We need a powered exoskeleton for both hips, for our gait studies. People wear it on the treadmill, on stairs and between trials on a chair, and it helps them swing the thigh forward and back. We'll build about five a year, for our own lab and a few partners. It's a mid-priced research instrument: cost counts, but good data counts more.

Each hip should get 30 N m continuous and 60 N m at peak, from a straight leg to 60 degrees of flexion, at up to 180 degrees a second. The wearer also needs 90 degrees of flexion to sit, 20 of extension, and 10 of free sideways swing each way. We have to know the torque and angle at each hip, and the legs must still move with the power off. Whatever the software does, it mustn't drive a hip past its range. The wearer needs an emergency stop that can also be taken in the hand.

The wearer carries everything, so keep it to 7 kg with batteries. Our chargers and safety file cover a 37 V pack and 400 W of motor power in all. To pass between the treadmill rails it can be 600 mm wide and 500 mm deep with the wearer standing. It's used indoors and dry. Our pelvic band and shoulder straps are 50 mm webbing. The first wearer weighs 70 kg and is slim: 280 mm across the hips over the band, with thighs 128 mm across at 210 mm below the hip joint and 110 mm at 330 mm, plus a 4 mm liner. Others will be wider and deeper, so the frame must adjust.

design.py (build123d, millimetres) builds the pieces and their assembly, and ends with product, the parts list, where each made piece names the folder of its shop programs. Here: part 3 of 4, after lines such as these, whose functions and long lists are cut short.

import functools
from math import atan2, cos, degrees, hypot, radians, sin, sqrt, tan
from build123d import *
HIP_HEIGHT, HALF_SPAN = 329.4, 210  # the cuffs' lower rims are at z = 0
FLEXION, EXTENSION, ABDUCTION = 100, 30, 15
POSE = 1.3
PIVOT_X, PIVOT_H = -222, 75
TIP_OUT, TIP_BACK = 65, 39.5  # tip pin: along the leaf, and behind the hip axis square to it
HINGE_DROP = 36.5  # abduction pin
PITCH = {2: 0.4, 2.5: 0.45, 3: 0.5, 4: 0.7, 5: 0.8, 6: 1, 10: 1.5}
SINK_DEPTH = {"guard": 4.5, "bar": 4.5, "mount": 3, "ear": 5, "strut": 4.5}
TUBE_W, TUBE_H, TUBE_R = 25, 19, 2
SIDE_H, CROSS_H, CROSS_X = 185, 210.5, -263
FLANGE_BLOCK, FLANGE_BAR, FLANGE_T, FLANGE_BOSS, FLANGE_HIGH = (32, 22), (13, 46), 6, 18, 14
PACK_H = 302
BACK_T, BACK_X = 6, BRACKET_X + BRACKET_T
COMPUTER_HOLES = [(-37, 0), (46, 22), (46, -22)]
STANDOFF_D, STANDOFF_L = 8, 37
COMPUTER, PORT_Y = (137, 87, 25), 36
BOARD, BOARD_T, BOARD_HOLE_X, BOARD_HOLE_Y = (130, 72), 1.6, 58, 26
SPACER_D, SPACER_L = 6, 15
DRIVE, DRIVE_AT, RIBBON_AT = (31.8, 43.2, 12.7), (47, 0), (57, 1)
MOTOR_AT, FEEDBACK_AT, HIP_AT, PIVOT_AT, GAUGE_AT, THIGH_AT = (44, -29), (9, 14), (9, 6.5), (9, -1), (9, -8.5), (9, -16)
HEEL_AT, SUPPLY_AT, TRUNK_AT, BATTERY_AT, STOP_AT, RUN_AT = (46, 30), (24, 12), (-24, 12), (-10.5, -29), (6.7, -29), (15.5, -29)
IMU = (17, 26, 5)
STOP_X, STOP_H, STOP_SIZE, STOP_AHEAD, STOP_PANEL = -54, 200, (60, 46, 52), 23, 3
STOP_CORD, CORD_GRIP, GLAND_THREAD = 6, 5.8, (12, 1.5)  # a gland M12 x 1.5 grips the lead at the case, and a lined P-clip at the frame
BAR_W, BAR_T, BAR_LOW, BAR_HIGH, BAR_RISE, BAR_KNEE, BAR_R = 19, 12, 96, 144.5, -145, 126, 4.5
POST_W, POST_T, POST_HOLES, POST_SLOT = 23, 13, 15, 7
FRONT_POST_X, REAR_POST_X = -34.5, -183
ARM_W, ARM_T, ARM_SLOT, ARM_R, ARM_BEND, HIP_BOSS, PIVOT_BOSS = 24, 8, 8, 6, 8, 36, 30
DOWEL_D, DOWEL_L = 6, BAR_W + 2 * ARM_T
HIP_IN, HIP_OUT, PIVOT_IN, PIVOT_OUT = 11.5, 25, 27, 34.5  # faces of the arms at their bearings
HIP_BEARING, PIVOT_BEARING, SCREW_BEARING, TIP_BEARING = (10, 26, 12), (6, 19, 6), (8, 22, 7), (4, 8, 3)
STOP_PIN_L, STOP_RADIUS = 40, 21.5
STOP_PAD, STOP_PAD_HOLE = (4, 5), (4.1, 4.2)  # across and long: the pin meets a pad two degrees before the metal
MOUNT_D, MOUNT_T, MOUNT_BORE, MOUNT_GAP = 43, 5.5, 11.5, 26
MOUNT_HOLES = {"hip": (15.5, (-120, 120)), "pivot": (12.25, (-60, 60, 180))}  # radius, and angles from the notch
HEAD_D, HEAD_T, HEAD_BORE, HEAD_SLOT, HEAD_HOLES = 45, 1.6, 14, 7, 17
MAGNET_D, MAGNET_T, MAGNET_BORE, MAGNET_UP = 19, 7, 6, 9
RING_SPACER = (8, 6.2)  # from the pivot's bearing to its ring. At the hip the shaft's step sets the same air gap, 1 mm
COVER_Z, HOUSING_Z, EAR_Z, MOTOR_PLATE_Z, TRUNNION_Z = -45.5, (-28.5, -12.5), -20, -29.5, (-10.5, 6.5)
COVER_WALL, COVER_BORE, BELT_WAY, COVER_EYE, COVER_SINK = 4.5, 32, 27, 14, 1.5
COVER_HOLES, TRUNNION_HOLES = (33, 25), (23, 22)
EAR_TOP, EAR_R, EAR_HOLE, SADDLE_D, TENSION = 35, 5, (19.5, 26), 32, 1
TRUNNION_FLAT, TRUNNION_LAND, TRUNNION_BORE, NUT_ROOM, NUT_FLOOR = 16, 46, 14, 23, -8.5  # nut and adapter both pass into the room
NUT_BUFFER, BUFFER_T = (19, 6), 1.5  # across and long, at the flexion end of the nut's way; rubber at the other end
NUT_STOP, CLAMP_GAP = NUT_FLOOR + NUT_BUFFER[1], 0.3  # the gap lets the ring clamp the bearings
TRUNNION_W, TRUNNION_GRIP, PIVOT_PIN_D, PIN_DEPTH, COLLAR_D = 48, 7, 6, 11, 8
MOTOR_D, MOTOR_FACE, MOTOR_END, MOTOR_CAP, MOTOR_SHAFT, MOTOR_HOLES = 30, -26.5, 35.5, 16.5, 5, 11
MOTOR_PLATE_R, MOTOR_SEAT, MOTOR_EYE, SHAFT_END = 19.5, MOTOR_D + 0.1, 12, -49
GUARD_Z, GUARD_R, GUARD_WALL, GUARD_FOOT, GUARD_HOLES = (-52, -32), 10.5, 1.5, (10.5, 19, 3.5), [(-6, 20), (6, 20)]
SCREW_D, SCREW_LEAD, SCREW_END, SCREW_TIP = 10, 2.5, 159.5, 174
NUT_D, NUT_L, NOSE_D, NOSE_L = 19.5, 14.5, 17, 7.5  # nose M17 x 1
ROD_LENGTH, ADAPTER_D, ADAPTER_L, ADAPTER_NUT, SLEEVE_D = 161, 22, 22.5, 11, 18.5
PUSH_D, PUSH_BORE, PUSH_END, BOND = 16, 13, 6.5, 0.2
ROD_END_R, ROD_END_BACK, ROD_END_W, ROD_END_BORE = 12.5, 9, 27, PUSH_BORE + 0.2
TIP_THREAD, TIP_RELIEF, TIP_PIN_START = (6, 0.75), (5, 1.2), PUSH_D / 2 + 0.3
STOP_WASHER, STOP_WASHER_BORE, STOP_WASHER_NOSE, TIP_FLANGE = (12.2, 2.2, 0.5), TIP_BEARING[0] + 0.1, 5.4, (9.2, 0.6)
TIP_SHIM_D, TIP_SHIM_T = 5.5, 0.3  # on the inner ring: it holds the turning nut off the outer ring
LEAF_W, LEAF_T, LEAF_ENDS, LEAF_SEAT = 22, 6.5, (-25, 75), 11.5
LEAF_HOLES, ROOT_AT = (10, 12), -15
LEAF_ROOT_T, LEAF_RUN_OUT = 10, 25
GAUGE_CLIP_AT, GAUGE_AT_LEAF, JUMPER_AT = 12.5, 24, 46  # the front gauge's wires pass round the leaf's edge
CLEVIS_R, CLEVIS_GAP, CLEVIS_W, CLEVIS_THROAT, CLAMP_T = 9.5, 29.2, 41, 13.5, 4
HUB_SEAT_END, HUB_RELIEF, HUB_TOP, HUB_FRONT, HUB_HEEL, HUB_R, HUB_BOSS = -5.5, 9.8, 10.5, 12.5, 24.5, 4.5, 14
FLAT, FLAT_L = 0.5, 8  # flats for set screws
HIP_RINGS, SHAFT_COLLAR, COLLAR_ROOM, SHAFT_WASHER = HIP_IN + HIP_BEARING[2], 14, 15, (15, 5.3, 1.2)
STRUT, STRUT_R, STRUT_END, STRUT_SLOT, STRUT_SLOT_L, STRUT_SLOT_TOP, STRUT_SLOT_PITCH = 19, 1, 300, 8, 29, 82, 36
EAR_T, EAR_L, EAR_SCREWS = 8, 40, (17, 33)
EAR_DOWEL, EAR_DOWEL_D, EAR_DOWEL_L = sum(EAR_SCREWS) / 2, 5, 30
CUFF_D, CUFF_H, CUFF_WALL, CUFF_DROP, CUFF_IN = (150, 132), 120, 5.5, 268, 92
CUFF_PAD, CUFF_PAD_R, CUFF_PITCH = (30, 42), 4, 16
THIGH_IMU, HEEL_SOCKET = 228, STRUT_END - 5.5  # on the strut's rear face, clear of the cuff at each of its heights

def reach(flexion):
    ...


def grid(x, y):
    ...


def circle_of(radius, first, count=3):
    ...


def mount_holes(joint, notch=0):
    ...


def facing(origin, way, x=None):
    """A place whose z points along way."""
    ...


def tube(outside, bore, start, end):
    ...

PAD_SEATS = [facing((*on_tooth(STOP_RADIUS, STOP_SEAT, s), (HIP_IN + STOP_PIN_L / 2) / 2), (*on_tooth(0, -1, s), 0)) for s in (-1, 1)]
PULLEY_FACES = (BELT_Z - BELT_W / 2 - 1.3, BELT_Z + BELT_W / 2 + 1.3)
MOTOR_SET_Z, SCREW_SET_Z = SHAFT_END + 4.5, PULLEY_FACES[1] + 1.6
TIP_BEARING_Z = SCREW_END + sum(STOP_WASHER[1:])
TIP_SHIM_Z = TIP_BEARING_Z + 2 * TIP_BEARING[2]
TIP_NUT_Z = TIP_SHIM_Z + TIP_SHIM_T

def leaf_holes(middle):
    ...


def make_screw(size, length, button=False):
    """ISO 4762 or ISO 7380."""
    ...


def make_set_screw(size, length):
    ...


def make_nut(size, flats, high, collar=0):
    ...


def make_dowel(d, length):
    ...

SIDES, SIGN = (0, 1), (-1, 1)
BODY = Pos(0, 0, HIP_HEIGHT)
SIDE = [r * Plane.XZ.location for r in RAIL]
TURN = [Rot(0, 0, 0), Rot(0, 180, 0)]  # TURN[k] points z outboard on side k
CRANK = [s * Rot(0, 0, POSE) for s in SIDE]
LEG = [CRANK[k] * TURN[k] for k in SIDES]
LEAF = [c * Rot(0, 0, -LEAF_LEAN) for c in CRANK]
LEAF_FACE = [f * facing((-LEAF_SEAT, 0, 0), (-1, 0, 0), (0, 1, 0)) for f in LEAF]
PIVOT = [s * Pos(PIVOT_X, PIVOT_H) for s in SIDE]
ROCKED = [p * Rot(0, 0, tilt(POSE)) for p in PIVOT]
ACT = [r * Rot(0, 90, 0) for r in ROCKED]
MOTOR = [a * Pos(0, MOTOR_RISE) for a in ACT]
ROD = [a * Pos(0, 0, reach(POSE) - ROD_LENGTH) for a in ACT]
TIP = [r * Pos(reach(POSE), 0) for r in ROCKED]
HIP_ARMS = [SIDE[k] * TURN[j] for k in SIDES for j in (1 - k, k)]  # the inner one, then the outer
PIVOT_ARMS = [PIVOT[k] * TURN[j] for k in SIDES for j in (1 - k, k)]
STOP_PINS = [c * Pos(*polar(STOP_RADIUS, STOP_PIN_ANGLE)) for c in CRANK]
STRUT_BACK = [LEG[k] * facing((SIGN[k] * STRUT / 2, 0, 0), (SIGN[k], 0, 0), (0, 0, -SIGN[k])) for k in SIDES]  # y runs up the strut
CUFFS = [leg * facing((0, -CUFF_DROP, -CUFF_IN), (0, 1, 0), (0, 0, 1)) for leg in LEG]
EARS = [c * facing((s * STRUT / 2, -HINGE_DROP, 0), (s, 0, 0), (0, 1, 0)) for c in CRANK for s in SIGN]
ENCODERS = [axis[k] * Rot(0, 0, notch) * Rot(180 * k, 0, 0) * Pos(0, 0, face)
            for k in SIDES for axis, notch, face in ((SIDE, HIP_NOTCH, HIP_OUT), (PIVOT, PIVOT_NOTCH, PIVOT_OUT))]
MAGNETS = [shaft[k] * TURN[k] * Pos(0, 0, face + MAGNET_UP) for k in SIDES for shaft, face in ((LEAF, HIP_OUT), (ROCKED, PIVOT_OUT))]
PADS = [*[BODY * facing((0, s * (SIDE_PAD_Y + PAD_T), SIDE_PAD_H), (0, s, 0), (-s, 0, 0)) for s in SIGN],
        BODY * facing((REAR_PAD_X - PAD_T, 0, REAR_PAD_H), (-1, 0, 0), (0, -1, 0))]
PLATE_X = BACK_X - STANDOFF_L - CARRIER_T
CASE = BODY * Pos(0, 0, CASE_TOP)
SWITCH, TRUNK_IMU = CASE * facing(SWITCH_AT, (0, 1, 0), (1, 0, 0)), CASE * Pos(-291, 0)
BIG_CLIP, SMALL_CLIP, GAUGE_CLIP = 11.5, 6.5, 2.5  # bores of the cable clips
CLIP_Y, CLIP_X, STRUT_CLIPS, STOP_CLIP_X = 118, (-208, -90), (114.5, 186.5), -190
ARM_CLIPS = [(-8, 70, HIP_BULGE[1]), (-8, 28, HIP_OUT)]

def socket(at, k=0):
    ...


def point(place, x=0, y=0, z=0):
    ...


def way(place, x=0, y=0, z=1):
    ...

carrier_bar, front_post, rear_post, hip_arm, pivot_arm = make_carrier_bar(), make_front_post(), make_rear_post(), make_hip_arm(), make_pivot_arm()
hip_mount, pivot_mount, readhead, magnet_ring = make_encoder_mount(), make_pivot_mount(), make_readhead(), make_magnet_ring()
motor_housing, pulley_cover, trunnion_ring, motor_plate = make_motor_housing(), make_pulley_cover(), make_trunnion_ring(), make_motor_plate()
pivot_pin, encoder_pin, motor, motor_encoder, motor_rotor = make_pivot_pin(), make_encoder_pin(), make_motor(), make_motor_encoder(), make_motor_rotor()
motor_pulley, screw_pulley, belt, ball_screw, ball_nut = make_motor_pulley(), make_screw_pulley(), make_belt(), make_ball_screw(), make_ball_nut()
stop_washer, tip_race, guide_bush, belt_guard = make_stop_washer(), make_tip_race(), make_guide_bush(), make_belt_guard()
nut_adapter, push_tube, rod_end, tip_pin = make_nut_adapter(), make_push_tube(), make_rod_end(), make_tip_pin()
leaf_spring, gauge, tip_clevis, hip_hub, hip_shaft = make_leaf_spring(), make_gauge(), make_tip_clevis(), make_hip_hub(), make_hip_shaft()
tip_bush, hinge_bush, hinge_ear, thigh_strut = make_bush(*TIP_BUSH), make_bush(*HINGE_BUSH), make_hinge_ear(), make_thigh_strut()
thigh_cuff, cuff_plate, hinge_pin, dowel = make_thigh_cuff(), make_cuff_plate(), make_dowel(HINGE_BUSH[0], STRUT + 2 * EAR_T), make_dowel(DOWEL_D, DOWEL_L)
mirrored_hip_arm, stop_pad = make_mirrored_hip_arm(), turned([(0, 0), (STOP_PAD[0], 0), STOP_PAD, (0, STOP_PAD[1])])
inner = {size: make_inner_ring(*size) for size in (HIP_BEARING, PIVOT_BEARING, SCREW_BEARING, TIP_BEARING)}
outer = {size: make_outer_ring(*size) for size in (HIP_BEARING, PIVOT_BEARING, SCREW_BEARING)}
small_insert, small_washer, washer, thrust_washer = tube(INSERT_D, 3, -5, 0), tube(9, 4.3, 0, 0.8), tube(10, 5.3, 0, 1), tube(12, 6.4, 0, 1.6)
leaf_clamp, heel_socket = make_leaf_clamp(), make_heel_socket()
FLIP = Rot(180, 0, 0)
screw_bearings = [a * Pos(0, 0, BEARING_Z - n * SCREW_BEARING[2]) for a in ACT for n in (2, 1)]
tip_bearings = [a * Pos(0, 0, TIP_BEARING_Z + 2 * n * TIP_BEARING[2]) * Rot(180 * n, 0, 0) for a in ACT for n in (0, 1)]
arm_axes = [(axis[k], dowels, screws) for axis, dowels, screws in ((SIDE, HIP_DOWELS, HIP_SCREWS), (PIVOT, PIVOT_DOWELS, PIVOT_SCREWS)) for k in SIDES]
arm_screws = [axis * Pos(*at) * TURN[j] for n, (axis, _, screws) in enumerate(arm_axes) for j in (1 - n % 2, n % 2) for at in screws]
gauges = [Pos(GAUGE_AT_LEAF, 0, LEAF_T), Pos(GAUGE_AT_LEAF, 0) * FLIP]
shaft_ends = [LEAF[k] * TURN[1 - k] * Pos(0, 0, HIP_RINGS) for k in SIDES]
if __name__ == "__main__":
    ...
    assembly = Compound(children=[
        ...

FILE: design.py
        *[s * turn * seat * Pos(0, 0, -STOP_PAD_HOLE[1]) * stop_pad for s in SIDE for turn in TURN for seat in PAD_SEATS],  # Stop pad
        *[a * pivot_arm for a in PIVOT_ARMS],  # Pivot arm
        *[axis * Pos(*at, -DOWEL_L / 2) * dowel for axis, dowels, _ in arm_axes for at in dowels],  # Arm dowel
        *[place * Pos(0, 0, BAR_W / 2 + ARM_T) * make_screw(4, 16, True) for place in arm_screws],  # Arm screw
        *[a * Pos(0, 0, HIP_IN) * outer[HIP_BEARING] for a in HIP_ARMS],  # Hip outer ring
        *[a * Pos(0, 0, HIP_IN) * inner[HIP_BEARING] for a in HIP_ARMS],  # Hip inner ring
        *[a * Pos(0, 0, PIVOT_IN) * outer[PIVOT_BEARING] for a in PIVOT_ARMS],  # Pivot outer ring
        *[a * Pos(0, 0, PIVOT_IN) * inner[PIVOT_BEARING] for a in PIVOT_ARMS],  # Pivot inner ring
        *[e * hip_mount for e in ENCODERS[::2]],  # Encoder mount
        *[e * pivot_mount for e in ENCODERS[1::2]],  # Pivot mount
        *[e * Pos(*at, MOUNT_T - SINK_DEPTH["mount"]) * make_screw(2.5, 8) for e, joint in zip(ENCODERS, 2 * list(MOUNT_HOLES)) for at in mount_holes(joint)],  # Mount screw
        *[e * Pos(0, 0, MOUNT_T) * readhead for e in ENCODERS],  # Readhead
        *[e * Pos(*at, MOUNT_T + HEAD_T) * make_screw(2, 6) for e in ENCODERS for at in circle_of(HEAD_HOLES, 60)],  # Readhead screw
        *[m * tube(*RING_SPACER, PIVOT_IN + PIVOT_BEARING[2] - PIVOT_OUT - MAGNET_UP, 0) for m in MAGNETS[1::2]],  # Ring spacer
        *[m * magnet_ring for m in MAGNETS],  # Magnet ring
        *[m * facing((0, MAGNET_BORE / 2 + 6, MAGNET_T / 2), (0, 1, 0)) * make_set_screw(3, 6) for m in MAGNETS],  # Ring set screw
        *[a * motor_housing for a in ACT],  # Motor housing
        *[a * pulley_cover for a in ACT],  # Pulley cover
        *[a * Pos(*at, COVER_Z + COVER_SINK) * FLIP * make_screw(3, 20) for a in ACT for at in grid(*COVER_HOLES)],  # Cover screw
        *[a * belt_guard for a in ACT],  # Belt guard
        *[a * Pos(*at, GUARD_Z[0] + SINK_DEPTH["guard"]) * FLIP * make_screw(3, 6) for a in ACT for at in GUARD_HOLES],  # Guard screw
        *[a * trunnion_ring for a in ACT],  # Trunnion ring
        *[a * tube(NUT_BUFFER[0], TRUNNION_BORE, NUT_FLOOR, NUT_STOP) for a in ACT],  # Nut buffer
        *[a * Pos(*at, HOUSING_Z[1] + TRUNNION_GRIP) * make_screw(3, 12) for a in ACT for at in grid(*TRUNNION_HOLES)],  # Trunnion screw
        *[ROCKED[k] * TURN[1 - k] * pivot_pin for k in SIDES],  # Pivot pin
        *[ROCKED[k] * TURN[k] * encoder_pin for k in SIDES],  # Encoder pin
        *[a * motor_plate for a in ACT],  # Motor plate
        *[a * Pos(s * EAR_HOLE[0], EAR_HOLE[1], MOTOR_PLATE_Z) * FLIP * make_screw(4, 16, True) for a in ACT for s in SIGN],  # Tension screw
        *[m * motor for m in MOTOR],  # Motor
        *[m * motor_encoder for m in MOTOR],  # Motor encoder
        *[m * motor_rotor for m in MOTOR],  # Motor rotor
        *[m * Pos(*at, MOTOR_PLATE_Z) * FLIP * make_screw(3, 6, True) for m in MOTOR for at in circle_of(MOTOR_HOLES, 90)],  # Motor screw
        *[m * motor_pulley for m in MOTOR],  # Motor pulley
        *[m * facing((MOTOR_SHAFT / 2 - FLAT + 4, 0, MOTOR_SET_Z), (1, 0, 0)) * make_set_screw(3, 4) for m in MOTOR],  # Motor set screw
        *[a * belt for a in ACT],  # Belt
        *[a * screw_pulley for a in ACT],  # Screw pulley
        *[a * facing((SCREW_BEARING[0] / 2 - FLAT + 4, 0, SCREW_SET_Z), (1, 0, 0)) * make_set_screw(3, 4) for a in ACT],  # Pulley set screw
        *[a * Pos(0, 0, PULLEY_FACES[0]) * FLIP * thrust_washer for a in ACT],  # Lock washer
        *[a * Pos(0, 0, PULLEY_FACES[0] - 1.6) * FLIP * make_nut(6, 10, 5.2, 1.8) for a in ACT],  # Lock nut
        *[b * outer[SCREW_BEARING] for b in screw_bearings],  # Screw outer ring
        *[b * inner[SCREW_BEARING] for b in screw_bearings],  # Screw inner ring
        *[a * ball_screw for a in ACT],  # Ball screw
        *[a * Pos(0, 0, SCREW_END) * stop_washer for a in ACT],  # Stop washer
        *[a * tube(STOP_WASHER[0], SCREW_D + 0.1, SCREW_END - BUFFER_T, SCREW_END) for a in ACT],  # Washer buffer
        *[b * tip_race for b in tip_bearings],  # Tip outer ring
        *[b * inner[TIP_BEARING] for b in tip_bearings],  # Tip inner ring
        *[a * Pos(0, 0, TIP_BEARING_Z + TIP_FLANGE[1]) * guide_bush for a in ACT],  # Guide bush
        *[a * tube(TIP_SHIM_D, TIP_BEARING[0] + 0.05, TIP_SHIM_Z, TIP_NUT_Z) for a in ACT],  # Tip shim
        *[a * Pos(0, 0, TIP_NUT_Z) * make_nut(4, 7, 3.2, 1.8) for a in ACT],  # Tip nut
        *[r * ball_nut for r in ROD],  # Ball nut
        *[r * Pos(0, 0, NUT_L) * nut_adapter for r in ROD],  # Nut adapter
        *[r * push_tube for r in ROD],  # Push tube
        *[t * rod_end for t in TIP],  # Rod end
        *[t * turn * tip_pin for t in TIP for turn in TURN],  # Tip pin
        *[f * Pos(-TIP_BACK, TIP_OUT) * Rot(0, 0, 180) * tip_clevis for f in LEAF],  # Tip clevis
        *[t * turn * Pos(0, 0, -CLEVIS_GAP / 2) * tip_bush for t in TIP for turn in TURN],  # Tip bush
        *[f * leaf_spring for f in LEAF_FACE],  # Leaf spring
        *[f * place * gauge for f in LEAF_FACE for place in gauges],  # Strain gauge
        *[f * Pos(*at, LEAF_ROOT_T) * make_screw(4, 20) for f in LEAF_FACE for at in leaf_holes(ROOT_AT)],  # Root screw
        *[f * Pos(TIP_OUT, 0) * FLIP * leaf_clamp for f in LEAF_FACE],  # Leaf clamp
        *[f * Pos(*at, -CLAMP_T) * FLIP * make_screw(4, 16) for f in LEAF_FACE for at in leaf_holes(TIP_OUT)],  # Clevis screw
        *[c * hip_hub for c in CRANK],  # Hip hub
        *[p * Pos(0, 0, -STOP_PIN_L / 2) * make_dowel(DOWEL_D, STOP_PIN_L) for p in STOP_PINS],  # Stop pin
        *[LEAF[k] * TURN[k] * hip_shaft for k in SIDES],  # Hip shaft
        *[e * tube(*SHAFT_WASHER[:2], 0, SHAFT_WASHER[2]) for e in shaft_ends],  # Shaft washer
        *[e * Pos(0, 0, SHAFT_WASHER[2]) * make_screw(5, 10, True) for e in shaft_ends],  # Shaft screw
        *[f * facing((0, HIP_BEARING[0] / 2 - FLAT + 6, 0), (0, 1, 0)) * make_set_screw(4, 6) for f in LEAF],  # Hub set screw
        *[e * FLIP * hinge_bush for e in EARS],  # Hinge bush
        *[e * hinge_ear for e in EARS],  # Hinge ear
        *[leg * facing((-EAR_DOWEL_L / 2, -HINGE_DROP - EAR_DOWEL, 0), (1, 0, 0)) * make_dowel(EAR_DOWEL_D, EAR_DOWEL_L) for leg in LEG],  # Ear dowel
        *[e * Pos(-x, 0, EAR_T - SINK_DEPTH["ear"]) * make_screw(5, 12) for e in EARS for x in EAR_SCREWS],  # Ear screw
        *[e * Pos(0, 0, EAR_T) * FLIP * hinge_pin for e in EARS[::2]],  # Hinge pin
        *[leg * thigh_strut for leg in LEG],  # Thigh strut
        *[c * thigh_cuff for c in CUFFS],  # Thigh cuff
        *[c * cuff_plate for c in CUFFS],  # Cuff plate
        *[leg * Pos(0, s * CUFF_PITCH / 2 - CUFF_DROP, STRUT / 2 - SINK_DEPTH["strut"]) * make_screw(4, 25) for leg in LEG for s in SIGN],  # Cuff screw
    ])

    # ======== The product
    UP, DOWN, AHEAD, BEHIND = [0, 0, 1], [0, 0, -1], [1, 0, 0], [-1, 0, 0]
    NAME = ("right", "left")
    AL, STRONG_AL, STEEL, SHEET = "aluminium 6061-T6", "aluminium 7075-T6", "stainless steel 303", "PC"
    TUBING, LEAF_STEEL = STRONG_AL, "alloy steel 42CrMo4"
    WHITE, SLATE, GREY, ROSE, SILVER = "#f2f2f0 paint", "#686884 aluminium", "#7d8188 aluminium", "#b98585 aluminium", "#c4c6ca aluminium"

    def of(name, k=0, count=1):
        """The copies of a piece on side k, where each side has count of them."""
        return [f"{name}-{k * count + n + 1}" for n in range(count)]

    def one(name, k=0):
        return f"{name}-{k + 1}"

    def made(name, material, finish, **more):
        return {name: {"folder": name.lower().replace(" ", "_"), "material": material, "finish": finish, **more}}

    def bought(what, *names, **more):
        return {name: {"bought": what, **more} for name in names}

    def thread(d, start, end, male=False, pitch=None):
        return {"male": male, "d": d, "pitch": pitch or PITCH[d], "from": list(start), "to": list(end)}

    def put(copies, side, travel, **more):
        return {"put": [copies] if isinstance(copies, str) else copies, "from": side, "travel": travel, **more}

    def first(*copies):
        return {"put": list(copies)}

    def group(name, steps, side, travel):
        return [{"group": name, "steps": steps}, put(f"@{name}", side, travel)]

    def hip_arm_of(n):
        """Arms 0 and 2 are the inner ones."""
        return one(("Mirrored hip arm", "Hip arm")[(n + n // 2) % 2], n // 2)

    def pads_of(n):
        return of("Stop pad", n // 2 * 2 + 1 - (n + n // 2) % 2, 2)

    def rings(name, n):
        return [one(f"{name} outer ring", n), one(f"{name} inner ring", n)]

    MOTOR_NAME = "brushless motor 30 mm, 36 V 200 W, 94 mNm rated, with Hall sensors and 500-line encoder"
    SCREW_NAME = "ball screw 10 x 2.5 with machined ends and threaded nut M17 x 1"
    ENCODER_NAME = "absolute magnetic ring encoder, 14 bit, SPI, 5 V"
    TIP_NAME = "flanged ball bearing MF84ZZ, 4 x 8 x 3"
    THRUST_NAME = "angular-contact ball bearing 708 A, 8 x 22 x 7, one of a matched and preloaded pair"
    HIP_NAME = "double-row angular-contact ball bearing 3000-2RS, 10 x 26 x 12"
    # Cap screws are class 12.9 and the side stems 8.8. Screws have a nylon locking patch; the ball nut's nose, the stems and the tip pins get threadlocker.
    #   The trunnion screws take 0.8 N m, the corner screws 3, the tip pins and shaft screws 4, the stem nuts and the rear stem 35
    # The plain bushes are sold oversize for an H7 seat and are drawn as fitted
    pieces = {
        **made("Cross tube", TUBING, "#161616 aluminium"), **made("Side tube", TUBING, "#161616 aluminium"), **made("Tube liner", AL, "aluminium"),
        **made("Corner block", AL, WHITE), **made("Corner cap", STRONG_AL, WHITE), **made("Side pad", "ABS", "white plastic"), **made("Rear pad", "ABS", "white plastic"),
        **made("Pad flange", AL, WHITE), **made("Pad lug", AL, WHITE), **made("Back bracket", AL, WHITE),
        **made("Back plate", SHEET, "white plastic"), **made("Board plate", SHEET, "white plastic"), **made("Interface board", "FR4", "#1c1c1c plastic"),
        **made("Battery case", "PETG", "#bdb812 plastic"), **made("Battery lid", "PETG", "#bdb812 plastic"),
        **made("Stop case", "PA12", "#bdb812 plastic"), **made("Stop lid", "PA12", "#bdb812 plastic"),
        **made("Carrier bar", STRONG_AL, SLATE), **made("Front post", AL, SLATE), **made("Rear post", AL, SLATE),
        **made("Hip arm", STRONG_AL, SLATE), **made("Mirrored hip arm", STRONG_AL, SLATE), **made("Pivot arm", STRONG_AL, SLATE), **made("Encoder mount", AL, SLATE),
        **made("Pivot mount", AL, SLATE), **made("Motor housing", AL, ROSE), **made("Pulley cover", AL, ROSE), **made("Trunnion ring", STRONG_AL, ROSE), **made("Motor plate", AL, ROSE),
        **made("Pivot pin", STEEL, "stainless steel"), **made("Encoder pin", STEEL, "stainless steel"), **made("Tip pin", STEEL, "stainless steel"),
        **made("Hip shaft", STEEL, "stainless steel"), **made("Stop washer", STRONG_AL, "aluminium"), **made("Guide bush", "PTFE", "white plastic"),
        **made("Nut adapter", AL, GREY), **made("Push tube", AL, "#55575a aluminium"), **made("Rod end", STRONG_AL, SILVER), **made("Belt guard", "resin", "clear"),
        **made("Tip clevis", STRONG_AL, SILVER), **made("Leaf clamp", STRONG_AL, SILVER), **made("Leaf spring", LEAF_STEEL, "blackened steel"), **made("Hip hub", STRONG_AL, GREY),
        **made("Hinge ear", STRONG_AL, GREY), **made("Thigh strut", AL, GREY), **made("Thigh cuff", "PA12", "white plastic"), **made("Cuff plate", AL, "aluminium"),
        **bought(MOTOR_NAME, "Motor", finish="#e6e6e2 aluminium", grams=235, threads=[thread(3, (*at, MOTOR_FACE), (*at, MOTOR_FACE + 4.5)) for at in circle_of(MOTOR_HOLES, 90)]),
        **bought(MOTOR_NAME, "Motor encoder", finish="#333333 plastic", grams=15), **bought(MOTOR_NAME, "Motor rotor", finish="steel", grams=65),
        **bought(SCREW_NAME, "Ball screw", finish="blackened steel", material="steel", grams=104,
                 threads=[thread(6, (0, 0, SHAFT_END - 1), (0, 0, PULLEY_FACES[0] + 0.8), True), thread(4, (0, 0, SCREW_TIP), (0, 0, TIP_NUT_Z - 1), True)]),
        **bought(SCREW_NAME, "Ball nut", finish="stainless steel", material="steel", grams=32, threads=[thread(NOSE_D, (0, 0, NUT_L), (0, 0, NUT_L + NOSE_L), True, 1)]),
        **bought("timing pulley 2GT, 18 teeth, bore 5", "Motor pulley", finish="aluminium", material="aluminium", grams=6, threads=[thread(3, (2.5, 0, MOTOR_SET_Z), (7, 0, MOTOR_SET_Z))]),
        **bought("timing pulley 2GT, 42 teeth, bore 8", "Screw pulley", finish="aluminium", material="aluminium", grams=14, threads=[thread(3, (4, 0, SCREW_SET_Z), (8, 0, SCREW_SET_Z))]),
        **bought("timing belt 146-2GT-6", "Belt", finish="black rubber", material="rubber", grams=1),
        **bought(ENCODER_NAME, "Readhead", finish="#17a51c plastic", grams=5),
        **bought(ENCODER_NAME, "Magnet ring", finish="stainless steel", grams=7, threads=[thread(3, (0, MAGNET_BORE / 2, MAGNET_T / 2), (0, MAGNET_D / 2, MAGNET_T / 2))]),
        **bought("dual foil strain gauge 350 ohm, fatigue grade, with cover coat", "Strain gauge", finish="#5a4020 plastic", grams=0.2),
        **bought("inertial measurement unit, serial, 3.3 V, on adhesive foam", "Inertial unit", finish="#333333 plastic", grams=5),
        **bought("single-board computer with FPGA, 12 V 5 W", "Computer", finish="#1e1e1e plastic", grams=193, threads=[thread(4, (*at, 0), (*at, -6)) for at in COMPUTER_HOLES]),
        **bought("servo drive module 50 V, 5 A continuous, 15 A peak", "Servo drive", finish="#b4b6c0 aluminium", grams=12),
        **bought("lithium polymer battery pack 10S, 37 V 1500 mAh 30 C, made up to 60 x 100 x 32, with one protection board and thermistor", "Battery", finish="#bdb812 plastic", grams=430),
        **bought("XT30 plug and socket, 15 A", "Pack plug", finish="yellow plastic", grams=2),
        **bought("emergency stop button 22 mm, latching", "Stop switch", finish="red plastic", grams=25, threads=[thread(22, (0, 0, 0), (0, 0, -12), True, 1)]),
        **bought("panel nut M22 x 1", "Stop nut", finish="black plastic", grams=2, threads=[thread(22, (0, 0, -STOP_PANEL), (0, 0, -STOP_PANEL - 5), False, 1)]),
        **bought("clip-on contact block for a 22 mm stop button, two break contacts, 60 V DC 16 A", "Stop contacts", finish="black plastic", grams=40),
        **bought("snap-in rocker switch 30 x 22, two poles, 48 V DC 16 A", "Main switch", finish="black plastic", material="PA6", grams=14),
        **bought("braking resistor 10 ohm 200 W, SOT-227, with thermal paste", "Braking resistor", finish="black plastic", grams=25),
        **bought("thermal cut-out 85 C, 48 V DC 10 A, with screw lug", "Thermal cut-out", finish="white plastic", grams=2),
        **bought("plug-in terminal block MC 1,5 with side-entry header, 2 ways, pitch 3.81, 8 A", "Resistor plug", finish="black plastic", grams=2.5),
        **bought("JST VH socket and plug, 3 ways, 10 A", "Motor plug", finish="#3c1c50 plastic", grams=2),
        **bought("JST VH socket and plug, 4 ways, 10 A", "Battery plug", finish="white plastic", grams=2),
        **bought("JST VH socket and plug, 2 ways, 10 A", "Stop plug", finish="white plastic", grams=1),
        **bought("JST GH socket and plug, 10 ways", "Feedback plug", finish="white plastic", grams=0.6),
        **bought("JST GH socket and plug, 6 ways", "Encoder plug", finish="white plastic", grams=0.4),
        **bought("JST GH socket and plug, 5 ways", "Gauge plug", finish="white plastic", grams=0.35),
        **bought("JST GH socket and plug, 4 ways", "Sensor plug", finish="white plastic", grams=0.3),
        **bought("JST GH socket and plug, 3 ways", "Computer plug", finish="white plastic", grams=0.25),
        **bought("IDC box header and plug, 20 ways", "Ribbon plug", finish="#aaa8a0 plastic", grams=5),
        **bought("adhesive cable clip 11.5 mm, nylon", "Loom clip", finish="black plastic", material="PA6", grams=1),
        **bought("adhesive cable clip 6.5 mm, nylon", "Lead clip", finish="#55575a plastic", material="PA6", grams=0.4),
        **bought("adhesive cable clip 2.5 mm, nylon", "Gauge clip", finish="black plastic", material="PA6", grams=0.2),
        **bought("wire-to-wire socket, 2 ways, for a force-sensing heel insole", "Heel socket", finish="black plastic", grams=0.3),
        **bought("adhesive foam strip 20 x 3, EPDM", "Battery pad", finish="black rubber", material="foam", grams=0.5),
        **bought("adhesive foam strip 20 x 4, EPDM", "Side foam", finish="black rubber", material="foam", grams=0.9),
        **bought("adhesive foam strip 20 x 15, EPDM", "End foam", finish="black rubber", material="foam", grams=2),
        **bought("polyurethane buffer ring 14 x 19 x 6, 85 Shore A", "Nut buffer", finish="black rubber", material="rubber", grams=0.9),
        **bought("rubber washer 10 x 12 x 1.5, NBR", "Washer buffer", finish="black rubber", material="rubber", grams=0.1),
        **bought("polyurethane round cord 4 x 5, 90 Shore A", "Stop pad", finish="black rubber", material="rubber", grams=0.1),
        **bought("strain-relief grommet 7 x 10 for a 6 mm wall", "Grommet", finish="black rubber", material="rubber", grams=0.6),
        **bought("GLAND M12", "Stop gland", finish="black plastic"),
        **bought("gland lock nut M12 x 1.5, nylon", "Gland nut", finish="black plastic", material="PA6", grams=1, threads=[thread(GLAND_THREAD[0], (0, 0, 0), (0, 0, 5), False, GLAND_THREAD[1])]),
        **bought("rubber-lined P-clip DIN 3016 for 6 mm, band 12", "Stop lead clamp", finish="stainless steel", material="stainless steel", grams=3),
        **bought("spacer tube 6.2 x 8 x 10.5", "Ring spacer", finish="aluminium", material="aluminium", grams=0.6),
        **bought("large washer ISO 7093 M5, 5.3 x 15 x 1.2", "Shaft washer", finish="steel", material="steel", grams=1.5),
        **bought("spacer tube 10.5 x 18 x 35.5", "Side stem sleeve", finish=SILVER, material="aluminium", grams=16),
        **bought("spacer tube 10.5 x 18 x 21", "Rear stem sleeve", finish=SILVER, material="aluminium", grams=9.5),
        **bought("knurled thumb screw DIN 653 M3 x 8", "Lid screw", finish="blackened steel", material="steel", grams=2.5, threads=[thread(3, (0, 0, 0), (0, 0, -8), True)]),
        **bought("spacer tube 4.3 x 6 x 16", "Lug sleeve", finish="stainless steel", material="stainless steel", grams=1.8),
        **bought("spacer tube 5.3 x 7 x 16", "Case sleeve", finish="stainless steel", material="stainless steel", grams=2.2),
        **bought("spacer tube 5.3 x 7 x 22", "Bracket sleeve", finish="stainless steel", material="stainless steel", grams=3),
        **bought("hardened dowel pin 5 m6 x 30, ISO 8734", "Ear dowel", finish="steel", material="steel", grams=4.6),
        **bought("hardened dowel pin 6 m6 x 35, ISO 8734", "Arm dowel", finish="steel", material="steel", grams=7.7),
        **bought("hardened dowel pin 6 m6 x 40, ISO 8734", "Stop pin", finish="steel", material="steel", grams=8.8),
        **bought("hardened dowel pin 8 m6 x 35, ISO 8734", "Hinge pin", finish="steel", material="steel", grams=14),
        **bought("quick-release detent pin 8 x 55 with pull ring", "Ring pin", finish="stainless steel", material="stainless steel", grams=30),
        **bought("round standoff M4 x 37, aluminium", "Standoff", finish="#55576a aluminium", material="aluminium", grams=4,
                 threads=[thread(4, (0, 0, 0), (0, 0, -12)), thread(4, (0, 0, -STANDOFF_L), (0, 0, 12 - STANDOFF_L))]),
        **bought("round spacer M3 x 15, tapped through", "Spacer", finish="black plastic", material="PA6", grams=0.4, threads=[thread(3, (0, 0, 0), (0, 0, -SPACER_L))]),
        **bought("flanged plain bush 8 x 10 x 5.5, PTFE-lined bronze", "Tip bush", finish="blackened steel", material="bronze", grams=2),
        **bought("flanged plain bush 8 x 10 x 7.5, PTFE-lined bronze", "Hinge bush", finish="bronze", material="bronze", grams=2.5),
        **bought(TIP_NAME, "Tip outer ring", "Tip inner ring", finish="steel", material="steel", grams=0.3),
        **bought("bearing shim ring 4 x 5.5 x 0.3, stainless steel", "Tip shim", finish="stainless steel", material="stainless steel", grams=0.03),
        **bought(HIP_NAME, "Hip outer ring", finish="steel", material="steel", grams=16), **bought(HIP_NAME, "Hip inner ring", finish="steel", material="steel", grams=9),
        **bought("BEARING 626", "Pivot outer ring", "Pivot inner ring"),
        **bought(THRUST_NAME, "Screw outer ring", finish="steel", material="steel", grams=8), **bought(THRUST_NAME, "Screw inner ring", finish="steel", material="steel", grams=4),
        **bought("ISO4762 M2x6", "Readhead screw", finish="blackened steel"), **bought("ISO4762 M2.5x8", "Mount screw"), **bought("ISO4762 M3x10", "Pad screw"),
        **bought("ISO4762 M3x20", "Cover screw"), **bought("ISO4762 M3x6", "Guard screw"), **bought("ISO7380 M4x16", "Arm screw", finish="blackened steel"),
        **bought("ISO4762 M4x16", "Clevis screw", "Front post screw"), **bought("ISO4762 M4x20", "Root screw"), **bought("ISO4762 M4x25", "Foot screw", "Cuff screw"),
        **bought("ISO4762 M4x35", "Rear post screw"), **bought("ISO4762 M5x12", "Ear screw", finish="blackened steel"),
        **bought("ISO4762 M5x16", "Corner screw"), **bought("ISO4762 M5x25", "Case bolt", finish="blackened steel"), **bought("ISO4762 M5x40", "Bracket bolt", finish="blackened steel"),
        **bought("ISO7380 M3x6", "Motor screw", "Cut-out screw"), **bought("ISO7380 M3x8", "Board screw", "Stop screw", finish="blackened steel"), **bought("ISO4762 M3x12", "Trunnion screw"),
        **bought("ISO7380 M3x10", "Spacer screw", finish="blackened steel"), **bought("ISO7380 M4x8", "Resistor screw"), **bought("ISO7380 M5x10", "Shaft screw"),
        **bought("ISO7380 M4x10", "Computer screw", "Board plate screw", finish="blackened steel"),
        **bought("ISO7380 M4x12", "Back plate screw", "Standoff screw", finish="blackened steel"),
        **bought("ISO7380 M4x16", "Tension screw"), **bought("ISO7380 M4x30", "Lug screw", finish="blackened steel"),
        **bought("ISO4026 M3x4", "Motor set screw", "Pulley set screw"), **bought("ISO4026 M3x6", "Ring set screw"), **bought("ISO4026 M4x6", "Hub set screw"),
        **bought("ISO4032 M10", "Stem nut"), **bought("ISO7040 M5", "Bracket nut"), **bought("ISO7040 M6", "Lock nut"),
        **bought("ISO7089 M5", "Bracket washer", "Case washer"), **bought("ISO7089 M6", "Lock washer"), **bought("ISO7089 M4", "Lug washer"),
        **bought("ISO10511 M4", "Tip nut"), **bought("ROD M10x85", "Side stem"), **bought("ISO4762 M10x40", "Rear stem"),
        **bought("INSERT M3x5", "Pad insert", "Lid insert", "Stop insert"), **bought("INSERT M5x6", "Case insert"),
    }
    pieces["Pad flange"]["threads"] = [thread(10, (0, 0, 0), (0, 0, FLANGE_HIGH))]
    pieces["Nut adapter"]["threads"] = [thread(NOSE_D, (0, 0, 0), (0, 0, NOSE_L + 1.5), False, 1)]
    pieces["Tip pin"]["threads"] = [thread(TIP_THREAD[0], (0, 0, TIP_PIN_START), (0, 0, ROD_END_W / 2 - TIP_RELIEF[1]), True, TIP_THREAD[1])]
    pieces["Rod end"]["threads"] = [thread(TIP_THREAD[0], (0, 0, s * ROD_END_W / 2), (0, 0, s * (PUSH_D + BOND) / 2), False, TIP_THREAD[1]) for s in SIGN]

    bodies, joints, loops, couples, drives, stops, joins, bends = {"frame": ["Cross tube-1"]}, [], [], [], [], [], [], []
    for k, side in enumerate(NAME):
        def each(*counts):
            return [copy for name, count in counts for copy in of(name, k, count)]

        hip_magnet, pivot_magnet = zip(of("Magnet ring", k, 2), of("Ring set screw", k, 2))
        strut_clips = of("Lead clip", k + 2, 2)
        bodies |= {
            f"{side} crank": [*each(("Hip hub", 1), ("Hip shaft", 1), ("Hub set screw", 1), ("Hip inner ring", 2), ("Leaf spring", 1), ("Strain gauge", 2), ("Root screw", 4),
                                    ("Tip clevis", 1), ("Leaf clamp", 1), ("Clevis screw", 4), ("Tip bush", 2), ("Hinge pin", 1), ("Gauge clip", 1), ("Stop pin", 1),
                                    ("Shaft washer", 1), ("Shaft screw", 1)), *hip_magnet],
            f"{side} thigh": [*each(("Thigh strut", 1), ("Hinge ear", 2), ("Ear screw", 4), ("Hinge bush", 2), ("Thigh cuff", 1), ("Cuff plate", 1), ("Cuff screw", 2),
                                    ("Ear dowel", 1), ("Inertial unit", 1), ("Heel socket", 1)), *strut_clips],
            f"{side} housing": [*each(("Motor housing", 1), ("Pulley cover", 1), ("Cover screw", 4), ("Trunnion ring", 1), ("Trunnion screw", 4), ("Pivot pin", 1),
                                      ("Encoder pin", 1), ("Pivot inner ring", 2), ("Motor plate", 1), ("Tension screw", 2), ("Motor", 1), ("Motor encoder", 1),
                                      ("Motor screw", 3), ("Screw outer ring", 2), ("Belt", 1), ("Belt guard", 1), ("Guard screw", 2), ("Nut buffer", 1), ("Ring spacer", 1)), *pivot_magnet],
            f"{side} rotor": each(("Motor rotor", 1), ("Motor pulley", 1), ("Motor set screw", 1)),
            f"{side} screw": each(("Ball screw", 1), ("Screw inner ring", 2), ("Screw pulley", 1), ("Pulley set screw", 1), ("Lock washer", 1), ("Lock nut", 1),
                                  ("Stop washer", 1), ("Washer buffer", 1), ("Tip inner ring", 2), ("Tip shim", 1), ("Tip nut", 1)),
            f"{side} guide": each(("Guide bush", 1), ("Tip outer ring", 2)),
            f"{side} rod": each(("Push tube", 1), ("Ball nut", 1), ("Nut adapter", 1), ("Rod end", 1), ("Tip pin", 2)),
        }
        along, across, nut = way(ACT[k]), way(SIDE[k]), reach(POSE) - ROD_LENGTH
        travel = [NUT_STOP - nut, SCREW_END - BUFFER_T - NUT_L - NOSE_L - nut]
        joints += [
            {"name": f"{side} hip", "type": "hinge", "on": "frame", "moves": f"{side} crank", "at": point(SIDE[k]), "axis": across, "range": [-EXTENSION - POSE, FLEXION - POSE]},
            {"name": f"{side} abduction", "type": "hinge", "on": f"{side} crank", "moves": f"{side} thigh", "at": point(CRANK[k], 0, -HINGE_DROP),
             "axis": way(CRANK[k], SIGN[k], 0, 0), "range": [-ABDUCTION, ABDUCTION], "holds_by": "load"},  # free: the wearer's thigh holds and moves it
            {"name": f"{side} pivot", "type": "hinge", "on": "frame", "moves": f"{side} housing", "at": point(PIVOT[k]), "axis": across},
            {"name": f"{side} stroke", "type": "slide", "on": f"{side} housing", "moves": f"{side} rod", "at": point(ROD[k]), "axis": along, "range": travel},
            {"name": f"{side} screw", "type": "hinge", "on": f"{side} housing", "moves": f"{side} screw", "at": point(ACT[k], z=EAR_Z), "axis": along},
            {"name": f"{side} rotor", "type": "hinge", "on": f"{side} housing", "moves": f"{side} rotor", "at": point(MOTOR[k]), "axis": along},
            # The guide bush stands still in the push tube while the screw turns in it
            {"name": f"{side} guide", "type": "hinge", "on": f"{side} screw", "moves": f"{side} guide", "at": point(ACT[k], z=TIP_BEARING_Z + TIP_BEARING[2]), "axis": along},
        ]
        loops += [{"between": [f"{side} rod", f"{side} crank"], "at": point(TIP[k]), "axis": across}]
        couples += [{"follows": f"{side} screw", "drive": f"{side} stroke", "ratio": -360 / SCREW_LEAD, "between": [one("Ball screw", k), one("Ball nut", k)], "unit": True},
                    {"follows": f"{side} rotor", "drive": f"{side} screw", "between": [one("Motor pulley", k), one("Screw pulley", k)], "belt": one("Belt", k)}]
        stops += [{"joint": f"{side} abduction", "at": s * ABDUCTION, "between": [one("Hip hub", k), one("Thigh strut", k)]} for s in SIGN]
        stops += [{"joint": f"{side} hip", "at": end - POSE, "between": [one("Stop pin", k), one("Hip arm", k)]} for end in (-EXTENSION, FLEXION)]
        bends += [[pad, one("Stop pin", k)] for pad in of("Stop pad", k, 4)]
        # On the longest arm, 76 at 35 degrees of flexion: 94 mNm x 42 / 18 x 2 pi x 76 / 2.5 x 0.85 = 36 N m, and 180 degrees a second is 13,400 rpm. With the
        #   leg straight the arm is 64.5 and gives 30 N m. The limit of 9.4 A, 1 kN in the rod, gives 60 N m from 7 degrees of extension to 68 of flexion, and less toward the ends. The leaf is drawn unbent
        drives += [{"joint": f"{side} hip", "by": [one("Motor", k), one("Motor rotor", k)], "rated": 30, "peak": 60, "speed": 180, "brake": False}]
        for a, b, how in (("Tube liner", "Side tube", "glue"), ("Push tube", "Nut adapter", "glue"), ("Push tube", "Rod end", "glue"), ("Inertial unit", "Thigh strut", "glue"),
                          ("Heel socket", "Thigh strut", "glue"), ("Gauge clip", "Leaf spring", "glue"), ("Washer buffer", "Stop washer", "glue"), ("Cuff plate", "Thigh cuff", "glue"),
                          ("Stop pin", "Hip hub", "press"), ("Hinge pin", "Hip hub", "press"),
                          ("Nut buffer", "Trunnion ring", "glue"), ("Ear dowel", "Thigh strut", "press"), ("Pivot pin", "Trunnion ring", "press"), ("Encoder pin", "Trunnion ring", "press")):
            joins += [[one(a, k), one(b, k), how]]
        joins += [[clip, hip_arm_of(2 * k), "glue"] for clip in of("Lead clip", k, 2)]
        for a, b, how in (("Strain gauge", "Leaf spring", "glue"), ("Tip bush", "Tip clevis", "press"), ("Tip outer ring", "Guide bush", "press")):
            joins += [[copy, one(b, k), how] for copy in of(a, k, 2)]
        for n in (2 * k, 2 * k + 1):
            joins += [[one("Hip outer ring", n), hip_arm_of(n), "press"], [one("Pivot outer ring", n), one("Pivot arm", n), "press"], [one("Hinge bush", n), one("Hinge ear", n), "press"]]
            joins += [[pad, hip_arm_of(n), "glue"] for pad in pads_of(n)]
        joins += [[copy, one("Carrier bar", k), "press"] for n in (k, k + 2) for copy in of("Arm dowel", n, 2)]
        joins += [[cap, held, "clamp"] for cap, held in zip(of("Corner cap", k, 2), ("Cross tube-1", one("Side tube", k)))]
        joins += [[one("Ring pin", k), one("Corner cap", 2 * k), "rests"]]  # its detent ball keeps it from lifting out
        joins += [[one("Loom clip", k), "Cross tube-1", "glue"]]
        joins += [[clip, one("Side tube", k), "glue"] for clip in of("Loom clip", k + 1, 2)] + [[clip, one("Thigh strut", k), "glue"] for clip in strut_clips]
    soldered = [*of("Servo drive", 0, 2), *of("Motor plug", 0, 2), *of("Feedback plug", 0, 2), *of("Encoder plug", 0, 4), *of("Gauge plug", 0, 2), *of("Sensor plug", 0, 3),
                "Computer plug-1", "Battery plug-1", "Stop plug-1"]
    underneath = [*of("Ribbon plug", 0, 2), "Resistor plug-1"]
    joins += [[copy, "Interface board-1", "solder"] for copy in (*soldered, *underneath)]  # sockets are soldered and their plugs latch in
    joins += [[insert, held, "press"] for n, held in enumerate(("Side pad-1", "Side pad-2", "Rear pad-1")) for insert in of("Pad insert", n, 4)]  # knurled, melted in
    joins += [[insert, "Battery case-1", "press"] for insert in (*of("Case insert", 0, 2), *of("Lid insert", 0, 4))]  # knurled, melted in
    joins += [[insert, "Stop case-1", "press"] for insert in of("Stop insert", 0, 2)]  # knurled, melted in
    joins += [[copy, "Battery case-1", "glue"] for copy in ("Inertial unit-3", "Battery pad-1", "End foam-1", *of("Side foam", 0, 2))]
    joins += [["Pack plug-1", "Battery lid-1", "rests"]]
    joins += [["Main switch-1", "Battery case-1", "snap"], ["Stop contacts-1", "Stop switch-1", "clamp"], ["Stop case-1", "Side tube-2", "snap"], ["Lead clip-9", "Side tube-2", "glue"]]

    def pad_steps(n, name):
        out = way(PADS[n])
        return [first(name), put(of("Pad insert", n, 4), out, 10), put(one("Pad flange", n), out, 10), put(of("Pad screw", n, 4), out, 15)]

    def actuator_steps(k):
        fore, aft, side = way(ACT[k]), way(ACT[k], z=-1), way(ACT[k], 1, 0, 0)
        return [
            first(one("Motor housing", k)), put(rings("Screw", 2 * k), fore, 25), put(rings("Screw", 2 * k + 1), fore, 25),
            *group(f"trunnion {k}", [first(one("Trunnion ring", k)), put(one("Pivot pin", k), [0, -SIGN[k], 0], 15), put(one("Encoder pin", k), [0, SIGN[k], 0], 15),
                                     put(one("Nut buffer", k), fore, 20)], fore, 15),
            put(of("Trunnion screw", k, 4), fore, 30), put([one("Ball screw", k), one("Ball nut", k)], fore, 65),
            put(one("Screw pulley", k), aft, 30), put(one("Lock washer", k), aft, 15), put(one("Lock nut", k), aft, 15), put(one("Pulley set screw", k), side, 25),
            *group(f"motor {k}", [first(one("Motor", k), one("Motor encoder", k), one("Motor rotor", k)), put(one("Motor plate", k), aft, 35), put(of("Motor screw", k, 3), aft, 30),
                                  put(one("Motor pulley", k), aft, 25), put(one("Motor set screw", k), side, 15)], way(ACT[k], 0, 1, 0), 30),
            {"put": [one("Belt", k)], "in_place": "wound"},  # an endless belt, looped over both pulleys while the motor is still loose
            put(of("Tension screw", k, 2), aft, 35), put(one("Pulley cover", k), aft, 30), put(of("Cover screw", k, 4), aft, 30),
            put(one("Belt guard", k), aft, 25), put(of("Guard screw", k, 2), aft, 15),
            *group(f"stop washer {k}", [first(one("Stop washer", k)), put(one("Washer buffer", k), aft, 5)], fore, 20),
            put(rings("Tip", 2 * k), fore, 15), put(one("Guide bush", k), fore, 15), put(rings("Tip", 2 * k + 1), fore, 15),
            put(one("Tip shim", k), fore, 12), put(one("Tip nut", k), fore, 12),
            *group(f"rod {k}", [first(one("Push tube", k)), put(one("Nut adapter", k), aft, 20), put(one("Rod end", k), fore, 20)], fore, 60),
        ]

    def crank_steps(k):
        rear, front = way(LEAF_FACE[k]), way(LEAF_FACE[k], z=-1)
        inward = [way(TIP[k] * turn) for turn in TURN]
        return [
            first(one("Hip hub", k)), put(one("Hinge pin", k), way(CRANK[k], 1, 0, 0), 30), put(one("Stop pin", k), way(CRANK[k]), 35),
            *group(f"leaf {k}", [first(one("Leaf spring", k)), put(one("Strain gauge", 2 * k), rear, 5), put(one("Strain gauge", 2 * k + 1), front, 5)], rear, 10),
            put(of("Root screw", k, 4), rear, 20), put(one("Gauge clip", k), rear, 10),
            *group(f"clevis {k}", [first(one("Tip clevis", k)), *[{"put": [one("Tip bush", 2 * k + n)], "path": [[10 * v for v in inward[n]], [25 * v for v in rear]]} for n in (0, 1)]], rear, 10),
            put(one("Leaf clamp", k), front, 10), put(of("Clevis screw", k, 4), front, 20),
        ]

    def arm_steps(name, n, k):
        out = [0, SIGN[k] * SIGN[n % 2], 0]
        seat = [first(hip_arm_of(n) if name == "Hip" else one("Pivot arm", n)), put(rings(name, n), [-v for v in out], 12)]
        if name == "Hip":
            seat += [put(pad, way(HIP_ARMS[n] * hole), 10) for pad, hole in zip(pads_of(n), PAD_SEATS)]
        return [*group(f"{name} arm {n}", seat, out, 35), put(of("Arm screw", n + 4 * (name == "Pivot"), 2), out, 20)]

    def carrier_steps(k):
        out, inside = [0, SIGN[k], 0], [0, -SIGN[k], 0]
        steps = [first(one("Carrier bar", k)), put([*of("Arm dowel", k, 2), *of("Arm dowel", k + 2, 2)], out, 35), put(one("Front post", k), UP, 10), put(of("Foot screw", k, 2), DOWN, 20),
                 *arm_steps("Pivot", 2 * k, k), *arm_steps("Hip", 2 * k, k), *group(f"actuator {k}", actuator_steps(k), out, 70), *arm_steps("Pivot", 2 * k + 1, k),
                 *group(f"crank {k}", crank_steps(k), way(LEAF[k], 1, 0, 0), 70), *arm_steps("Hip", 2 * k + 1, k),
                 put(one("Hip shaft", k), out, 55), put(one("Shaft washer", k), inside, 10), put(one("Shaft screw", k), inside, 15),
                 put(one("Hub set screw", k), way(LEAF[k], 0, 1, 0), 12), put(one("Ring spacer", k), out, 25),
                 *[put(one("Tip pin", 2 * k + n), way(TIP[k] * TURN[n]), 20) for n in (0, 1)]]
        for n, mount, mount_screws in ((2 * k, "Encoder mount", of("Mount screw", k, 5)[:2]), (2 * k + 1, "Pivot mount", of("Mount screw", k, 5)[2:])):
            steps += [put(one(mount, k), out, 25), put(mount_screws, out, 15), put(one("Readhead", n), out, 20), put(of("Readhead screw", n, 3), out, 12),
                      put(one("Magnet ring", n), out, 15), put(one("Ring set screw", n), way(MAGNETS[n], 0, 1, 0), 10)]
        return steps

    def ear_steps(n):
        ear = [first(one("Hinge ear", n)), put(one("Hinge bush", n), way(EARS[n], z=-1), 10)]
        return [*group(f"ear {n}", ear, way(EARS[n]), 12), put(of("Ear screw", n, 2), way(EARS[n]), 18)]

    def thigh_steps(k):
        inside = way(LEG[k], z=-1)
        return [first(one("Thigh strut", k)), put(one("Ear dowel", k), way(LEG[k], 1, 0, 0), 30), *ear_steps(2 * k + 1),
                put([one("Inertial unit", k), one("Heel socket", k), *of("Lead clip", k + 2, 2)], way(STRUT_BACK[k]), 10),
                *group(f"cuff {k}", [first(one("Thigh cuff", k)), put(one("Cuff plate", k), inside, 30)], inside, 10), put(of("Cuff screw", k, 2), way(LEG[k]), 35)]

    order = [first("Cross tube-1"), put(of("Corner block", 0, 2), DOWN, 15), put(["Corner cap-1", "Corner cap-3"], UP, 15)]
    for k in SIDES:
        rail = [first(one("Side tube", k)), put(one("Tube liner", k), AHEAD, 220), put(one("Pad lug", k), UP, 10),
                put(of("Lug sleeve", k, 2), DOWN, 20), put(of("Lug washer", k, 2), DOWN, 10), put(of("Lug screw", k, 2), DOWN, 35)]
        order += [put(of("Corner screw", 2 * k, 2), UP, 20), *group(f"rail {k}", rail, DOWN, 60), put(one("Corner cap", 2 * k + 1), DOWN, 15),
                  put(of("Corner screw", 2 * k + 1, 2), DOWN, 20), put(one("Ring pin", k), UP, 70)]
    case = [first("Battery case-1"), put(of("Case insert", 0, 2), UP, 10), put(of("Lid insert", 0, 4), DOWN, 10), put("Grommet-1", UP, 12), put("Inertial unit-3", UP, 10),
            put("Main switch-1", way(SWITCH), 35), put(["Battery pad-1", "End foam-1", *of("Side foam", 0, 2)], DOWN, 40)]
    lid = [first("Battery lid-1"), put("Pack plug-1", UP, 10)]
    stop = [first("Stop case-1"), put(of("Stop insert", 0, 2), DOWN, 10), put("Stop gland-1", BEHIND, 15), put("Gland nut-1", AHEAD, 10),
            put("Stop switch-1", UP, 25), put("Stop nut-1", DOWN, 50), put("Stop contacts-1", DOWN, 40), put("Stop lid-1", DOWN, 10), put(of("Stop screw", 0, 2), DOWN, 12)]
    board = [first("Interface board-1"), put(soldered, BEHIND, 10), put(underneath, AHEAD, 10)]
    pack = [first("Back plate-1"), put("Computer-1", BEHIND, 10), put(of("Computer screw", 0, 3), AHEAD, 15), put(of("Standoff", 0, 6), BEHIND, 10), put(of("Standoff screw", 0, 6), AHEAD, 15),
            *group("board plate", [first("Board plate-1"), put(of("Spacer", 0, 4), BEHIND, 10), put(of("Spacer screw", 0, 4), AHEAD, 12)], BEHIND, 10),
            put(of("Board plate screw", 0, 6), BEHIND, 15), *group("board", board, BEHIND, 20), put(of("Board screw", 0, 4), BEHIND, 20)]
    bracket = [first("Back bracket-1"), put(["Braking resistor-1", "Thermal cut-out-1"], BEHIND, 10), put([*of("Resistor screw", 0, 2), "Cut-out screw-1"], BEHIND, 20)]
    order += [*group("case", case, DOWN, 20), put(of("Case sleeve", 0, 2), UP, 20), put(["Case washer-1", "Stop lead clamp-1"], UP, 10), put(of("Case bolt", 0, 2), UP, 30),
              put(of("Bracket sleeve", 0, 2), BEHIND, 25),
              *group("bracket", bracket, AHEAD, 20), put(of("Bracket bolt", 0, 2), AHEAD, 45), put(of("Bracket washer", 0, 2), BEHIND, 15), put(of("Bracket nut", 0, 2), BEHIND, 15),
              *group("backpack", pack, UP, 30), put(of("Back plate screw", 0, 4), AHEAD, 15),
              put("Rear stem sleeve-1", AHEAD, 20), *group("rear pad", pad_steps(2, "Rear pad-1"), AHEAD, 20), put("Rear stem-1", BEHIND, 45),
              put("Battery-1", DOWN, 40), *group("lid", lid, DOWN, 10), put(of("Lid screw", 0, 4), DOWN, 15), put(of("Loom clip", 0, 2), BEHIND, 10)]
    for k in SIDES:
        out, inside = [0, SIGN[k], 0], [0, -SIGN[k], 0]
        pad_on_stem = [*pad_steps(k, one("Side pad", k)), put(one("Side stem", k), out, 20), put(one("Side stem sleeve", k), out, 90)]
        order += [*group(f"side pad {k}", pad_on_stem, inside, 45), put(one("Stem nut", k), out, 20),
                  *group(f"carrier {k}", carrier_steps(k), DOWN, 30), put(of("Front post screw", k, 2), UP, 35), put(one("Rear post", k), out, 25), put(of("Rear post screw", k, 2), UP, 55),
                  *group(f"thigh {k}", thigh_steps(k), way(EARS[2 * k + 1]), 30), *ear_steps(2 * k),
                  put([*of("Lead clip", k, 2), *of("Loom clip", k + 1, 2)], inside, 10)]
    order += [put("Lead clip-9", [0, 1, 0], 10), *group("stop", stop, UP, 60)]

    # Rails: 37 V from one pack, on one plug, through the main switch and a 10 A time-lag fuse in a holder; both drives together take 11 A
    #   for a step's peak. The pack comes out for charging. Its lead takes two ways of the four-way battery plug. The computer holds both motors to 400 W together.
    #   12 V 0.6 A (computer), 5 V 0.6 A (encoders, bridges) and 3.3 V 0.1 A (inertial units) come from
    #   converters on the interface board and stay on until the main switch is opened.
    # The hand-held stop, on a coiled lead that stretches to a metre, opens the drives' 37 V with one contact; the other takes away their enable and tells
    #   the computer. The drives are also off until the computer arms them, and whenever its heartbeat stops for 22 ms; every command line is pulled low, and
    #   the FPGA takes the enable away 3 degrees before either hip stop.
    # With stop, fuse or the pack's protection open, a comparator on the board switches the 10 ohm braking resistor across the drives, on at 46.4 V and off at 44.4:
    #   215 W, against 50 W from a hip that brakes at its rated torque. It disarms the drives as it does so. The thermal cut-out lies in the resistor's lead.
    # Each side: motor phases from its servo drive (5 A, limited to 9.4 A peak) through three inductors and the 4.5 mm motor cable; Hall sensors and motor
    #   encoder to the same drive; hip and pivot encoders to the computer's SPI; the gauge bridge to two amplifier stages; the thigh's inertial unit to a
    #   serial port; the socket of the heel insole to an analogue input. A ribbon takes these to the computer. The trunk's inertial unit has its own lead.
    # There is no brake and no fan. The cables hang in slack loops over pivot, hip and abduction hinge
    def lead(d, *stations, finish="black rubber"):
        return {"d": d, "finish": finish, "through": [list(s) for s in stations]}

    def on(body, place, at, heading):
        return body, point(place, *at), way(place, *heading)

    def fixed(at, heading, s=1):
        return on("frame", BODY, (at[0], s * at[1], at[2]), (heading[0], s * heading[1], heading[2]))

    def plugged(at, k=0, high=7):
        return on("frame", socket(at, k), (0, 0, high), (0, 0, 1))

    def loom(stations, lane, s):
        """Lane 0 is the middle of the bundle; lanes 1 to 6 lie round it."""
        across, found = Vector(1, 0, 0), []
        for at, heading in stations:
            ahead = Vector(heading).normalized()
            across = (across - ahead * across.dot(ahead)).normalized()
            u, v = circle_of(3.9, 0, 6)[lane - 1] if lane else (0, 0)
            found.append(fixed(tuple(Vector(at) + across * u + ahead.cross(across) * v), heading, s))
        return found

    behind, within = CROSS_X - TUBE_W / 2 - 1.5 - BIG_CLIP / 2, HALF_SPAN - TUBE_W / 2 - 1.5 - BIG_CLIP / 2
    LOOM = [((-318, 30, 252), (0.3, 0.4, -1)), ((-297, 66, 223), (0.4, 1, -0.5)), ((behind, CLIP_Y - 6, CROSS_H), (0, 1, 0)), ((behind, CLIP_Y + 6, CROSS_H), (0, 1, 0)),
            ((behind + 2, 153, 192), (0.45, 0.55, -0.7)), ((-254, 168, 182), (1, 0.4, 0)), ((CLIP_X[0] - 6, within, SIDE_H), (1, 0, 0)), ((CLIP_X[0] + 6, within, SIDE_H), (1, 0, 0)),
            ((CLIP_X[1] - 6, within, SIDE_H), (1, 0, 0)), ((CLIP_X[1] + 6, within, SIDE_H), (1, 0, 0))]
    BEHIND_POST, cables = REAR_POST_X - POST_W / 2 - 6, []

    for k, (side, s) in enumerate(zip(NAME, SIGN)):
        def start(at, lane):
            return [plugged(at, k), fixed((-318 - 2 * lane, 20, PACK_H + at[1] - 18), (0, 0.2, -1), s)]

        def by_hip(x, out, h, heading):
            return fixed((x, HALF_SPAN + out, h), heading, s)

        def down_arm(shift, lift=0):
            held = [(x + shift, -face - 1.5 - SMALL_CLIP / 2 - lift, h + end) for x, h, face in ARM_CLIPS for end in (6, -6)]
            return [by_hip(held[0][0] - 32, held[0][1], 140, (0.7, 0, -1)), *[by_hip(*at, (0, 0, -1)) for at in held]]

        def on_leaf(along, above, heading, across=0):
            return on(crank, LEAF_FACE[k], (along, across, above), heading)

        def down_strut(drop, above, across=0):
            return on(thigh, STRUT_BACK[k], (across, -drop, above), (0, -1, 0))

        def at_readhead(n):
            return on("frame", ENCODERS[n], (HEAD_HOLES + 4.5, HEAD_SLOT / 2 + 2.3, MOUNT_T - 1.75), (-1, 0, 0))

        housing, crank, thigh, clear = f"{side} housing", f"{side} crank", f"{side} thigh", 1.5 + SMALL_CLIP / 2
        cables += [
            lead(4.5, plugged(MOTOR_AT, k, 15), fixed((-333, 46, 255), (0, 0.15, -1), s), *loom(LOOM[1:8], 0, s), by_hip(-166, -34, 166, (0.4, -0.5, -1)),
                 on(housing, MOTOR[k], (-s * 36, 12, MOTOR_END + 14), (s * 0.5, -1, -0.25)), on(housing, MOTOR[k], (-s * MOTOR_D / 2, 0, MOTOR_END + 5), (s, 0, 0))),
            lead(3, *start(FEEDBACK_AT, 5), *loom(LOOM[:8], 5, s), by_hip(-158, -30, 164, (0.4, -0.5, -1)),
                 on(housing, MOTOR[k], (-s * 33, 12, MOTOR_END + 21), (s * 0.5, -1, -0.25)), on(housing, MOTOR[k], (-s * MOTOR_D / 2, 0, MOTOR_END + 12), (s, 0, 0))),
            lead(2.5, *start(PIVOT_AT, 3), *loom(LOOM[:8], 3, s), by_hip(REAR_POST_X - 5, -24, 174, (0, 0, -1)), by_hip(BEHIND_POST, -10, 169, (0, 1, 0)),
                 by_hip(BEHIND_POST, 12, 169, (0, 1, 0)), by_hip(PIVOT_X + 13, PIVOT_OUT + 3.5, 128, (-0.5, 0.2, -1)), at_readhead(2 * k + 1)),
            lead(2.5, *start(HIP_AT, 4), *loom(LOOM, 4, s), by_hip(FRONT_POST_X - 18, -20, 158, (0.4, 0.1, -1)), by_hip(FRONT_POST_X - 14, -6, 134, (0, 1, -0.4)),
                 by_hip(FRONT_POST_X - 13, 10, 128, (0.3, 1, -0.4)), by_hip(-22, 26, 100, (0.25, 0.1, -1)), by_hip(-14.5, HIP_OUT + 4, 55, (0, 0, -1)),
                 by_hip(8, HIP_OUT + 4, 29, (1, 0, -0.3)), by_hip(32, HIP_OUT + 4, 0, (0, 0, -1)), at_readhead(2 * k)),
            lead(2.5, *start(GAUGE_AT, 2), *loom(LOOM, 2, s), *down_arm(-1.5), on(crank, LEAF[k], (4, -34, s * (HIP_OUT + 5)), (-0.3, -1, -s * 0.2)),
                 on(crank, LEAF[k], (-14, -45, s * 10), (-0.7, 0.2, -s * 0.7)), *[on_leaf(x, LEAF_ROOT_T + 1.5, (1, 0, 0)) for x in (LEAF_ENDS[0], HUB_SEAT_END)],
                 *[on_leaf(GAUGE_CLIP_AT + x, LEAF_T + 1.5 + GAUGE_CLIP / 2, (1, 0, 0)) for x in (-4, 4)], on_leaf(GAUGE_AT_LEAF, LEAF_T + 1.7, (1, 0, 0))),
            lead(0.6, on_leaf(GAUGE_AT_LEAF + 5, LEAF_T + 0.8, (1, 0, 0)), on_leaf(JUMPER_AT, LEAF_T + 0.8, (0, 1, 0), LEAF_W / 2 - 1), on_leaf(JUMPER_AT, LEAF_T / 2, (0, 0, -1), LEAF_W / 2 + 2),
                 on_leaf(JUMPER_AT, -0.8, (0, -1, 0), LEAF_W / 2 - 1), on_leaf(GAUGE_AT_LEAF + 5, -0.8, (-1, 0, 0))),
            lead(2.5, *start(THIGH_AT, 1), *loom(LOOM, 1, s), *down_arm(1.5), on(crank, LEG[k], (s * 34, -40, -HIP_OUT - 6), (0, -1, 0)),
                 down_strut(STRUT_CLIPS[0] - 6, clear - 1), down_strut(STRUT_CLIPS[1] + 6, clear - 1), down_strut(THIGH_IMU - IMU[1] / 2, IMU[2] / 2)),
            lead(1.2, plugged(HEEL_AT, k, 4.2), fixed((-326, 34, PACK_H), (0, -0.2, -1), s), *loom(LOOM, 6, s), *down_arm(0, 2.2), on(crank, LEG[k], (s * 36, -40, -HIP_OUT - 8), (0, -1, 0)),
                 down_strut(STRUT_CLIPS[0] - 6, clear + 1.5), down_strut(THIGH_IMU + IMU[1] / 2, clear + 1.5), down_strut(HEEL_SOCKET - 5.5, 2.1)),
            lead(1, on("frame", socket(RIBBON_AT, k), (s * 4.5, 0, -BOARD_T - 10), (s, 0, 0)), fixed((PLATE_X - 5, PORT_Y, 280), (0, 0, -1), s),
                 fixed((-273, PORT_Y, 251), (1, 0, 0), s), fixed((BACK_X - COMPUTER[2] / 2, PORT_Y, PACK_H - COMPUTER[1] / 2 + 5), (0, 0, 1), s), finish="grey plastic"),
        ]

    def in_case(at, heading):
        return on("frame", CASE, at, heading)
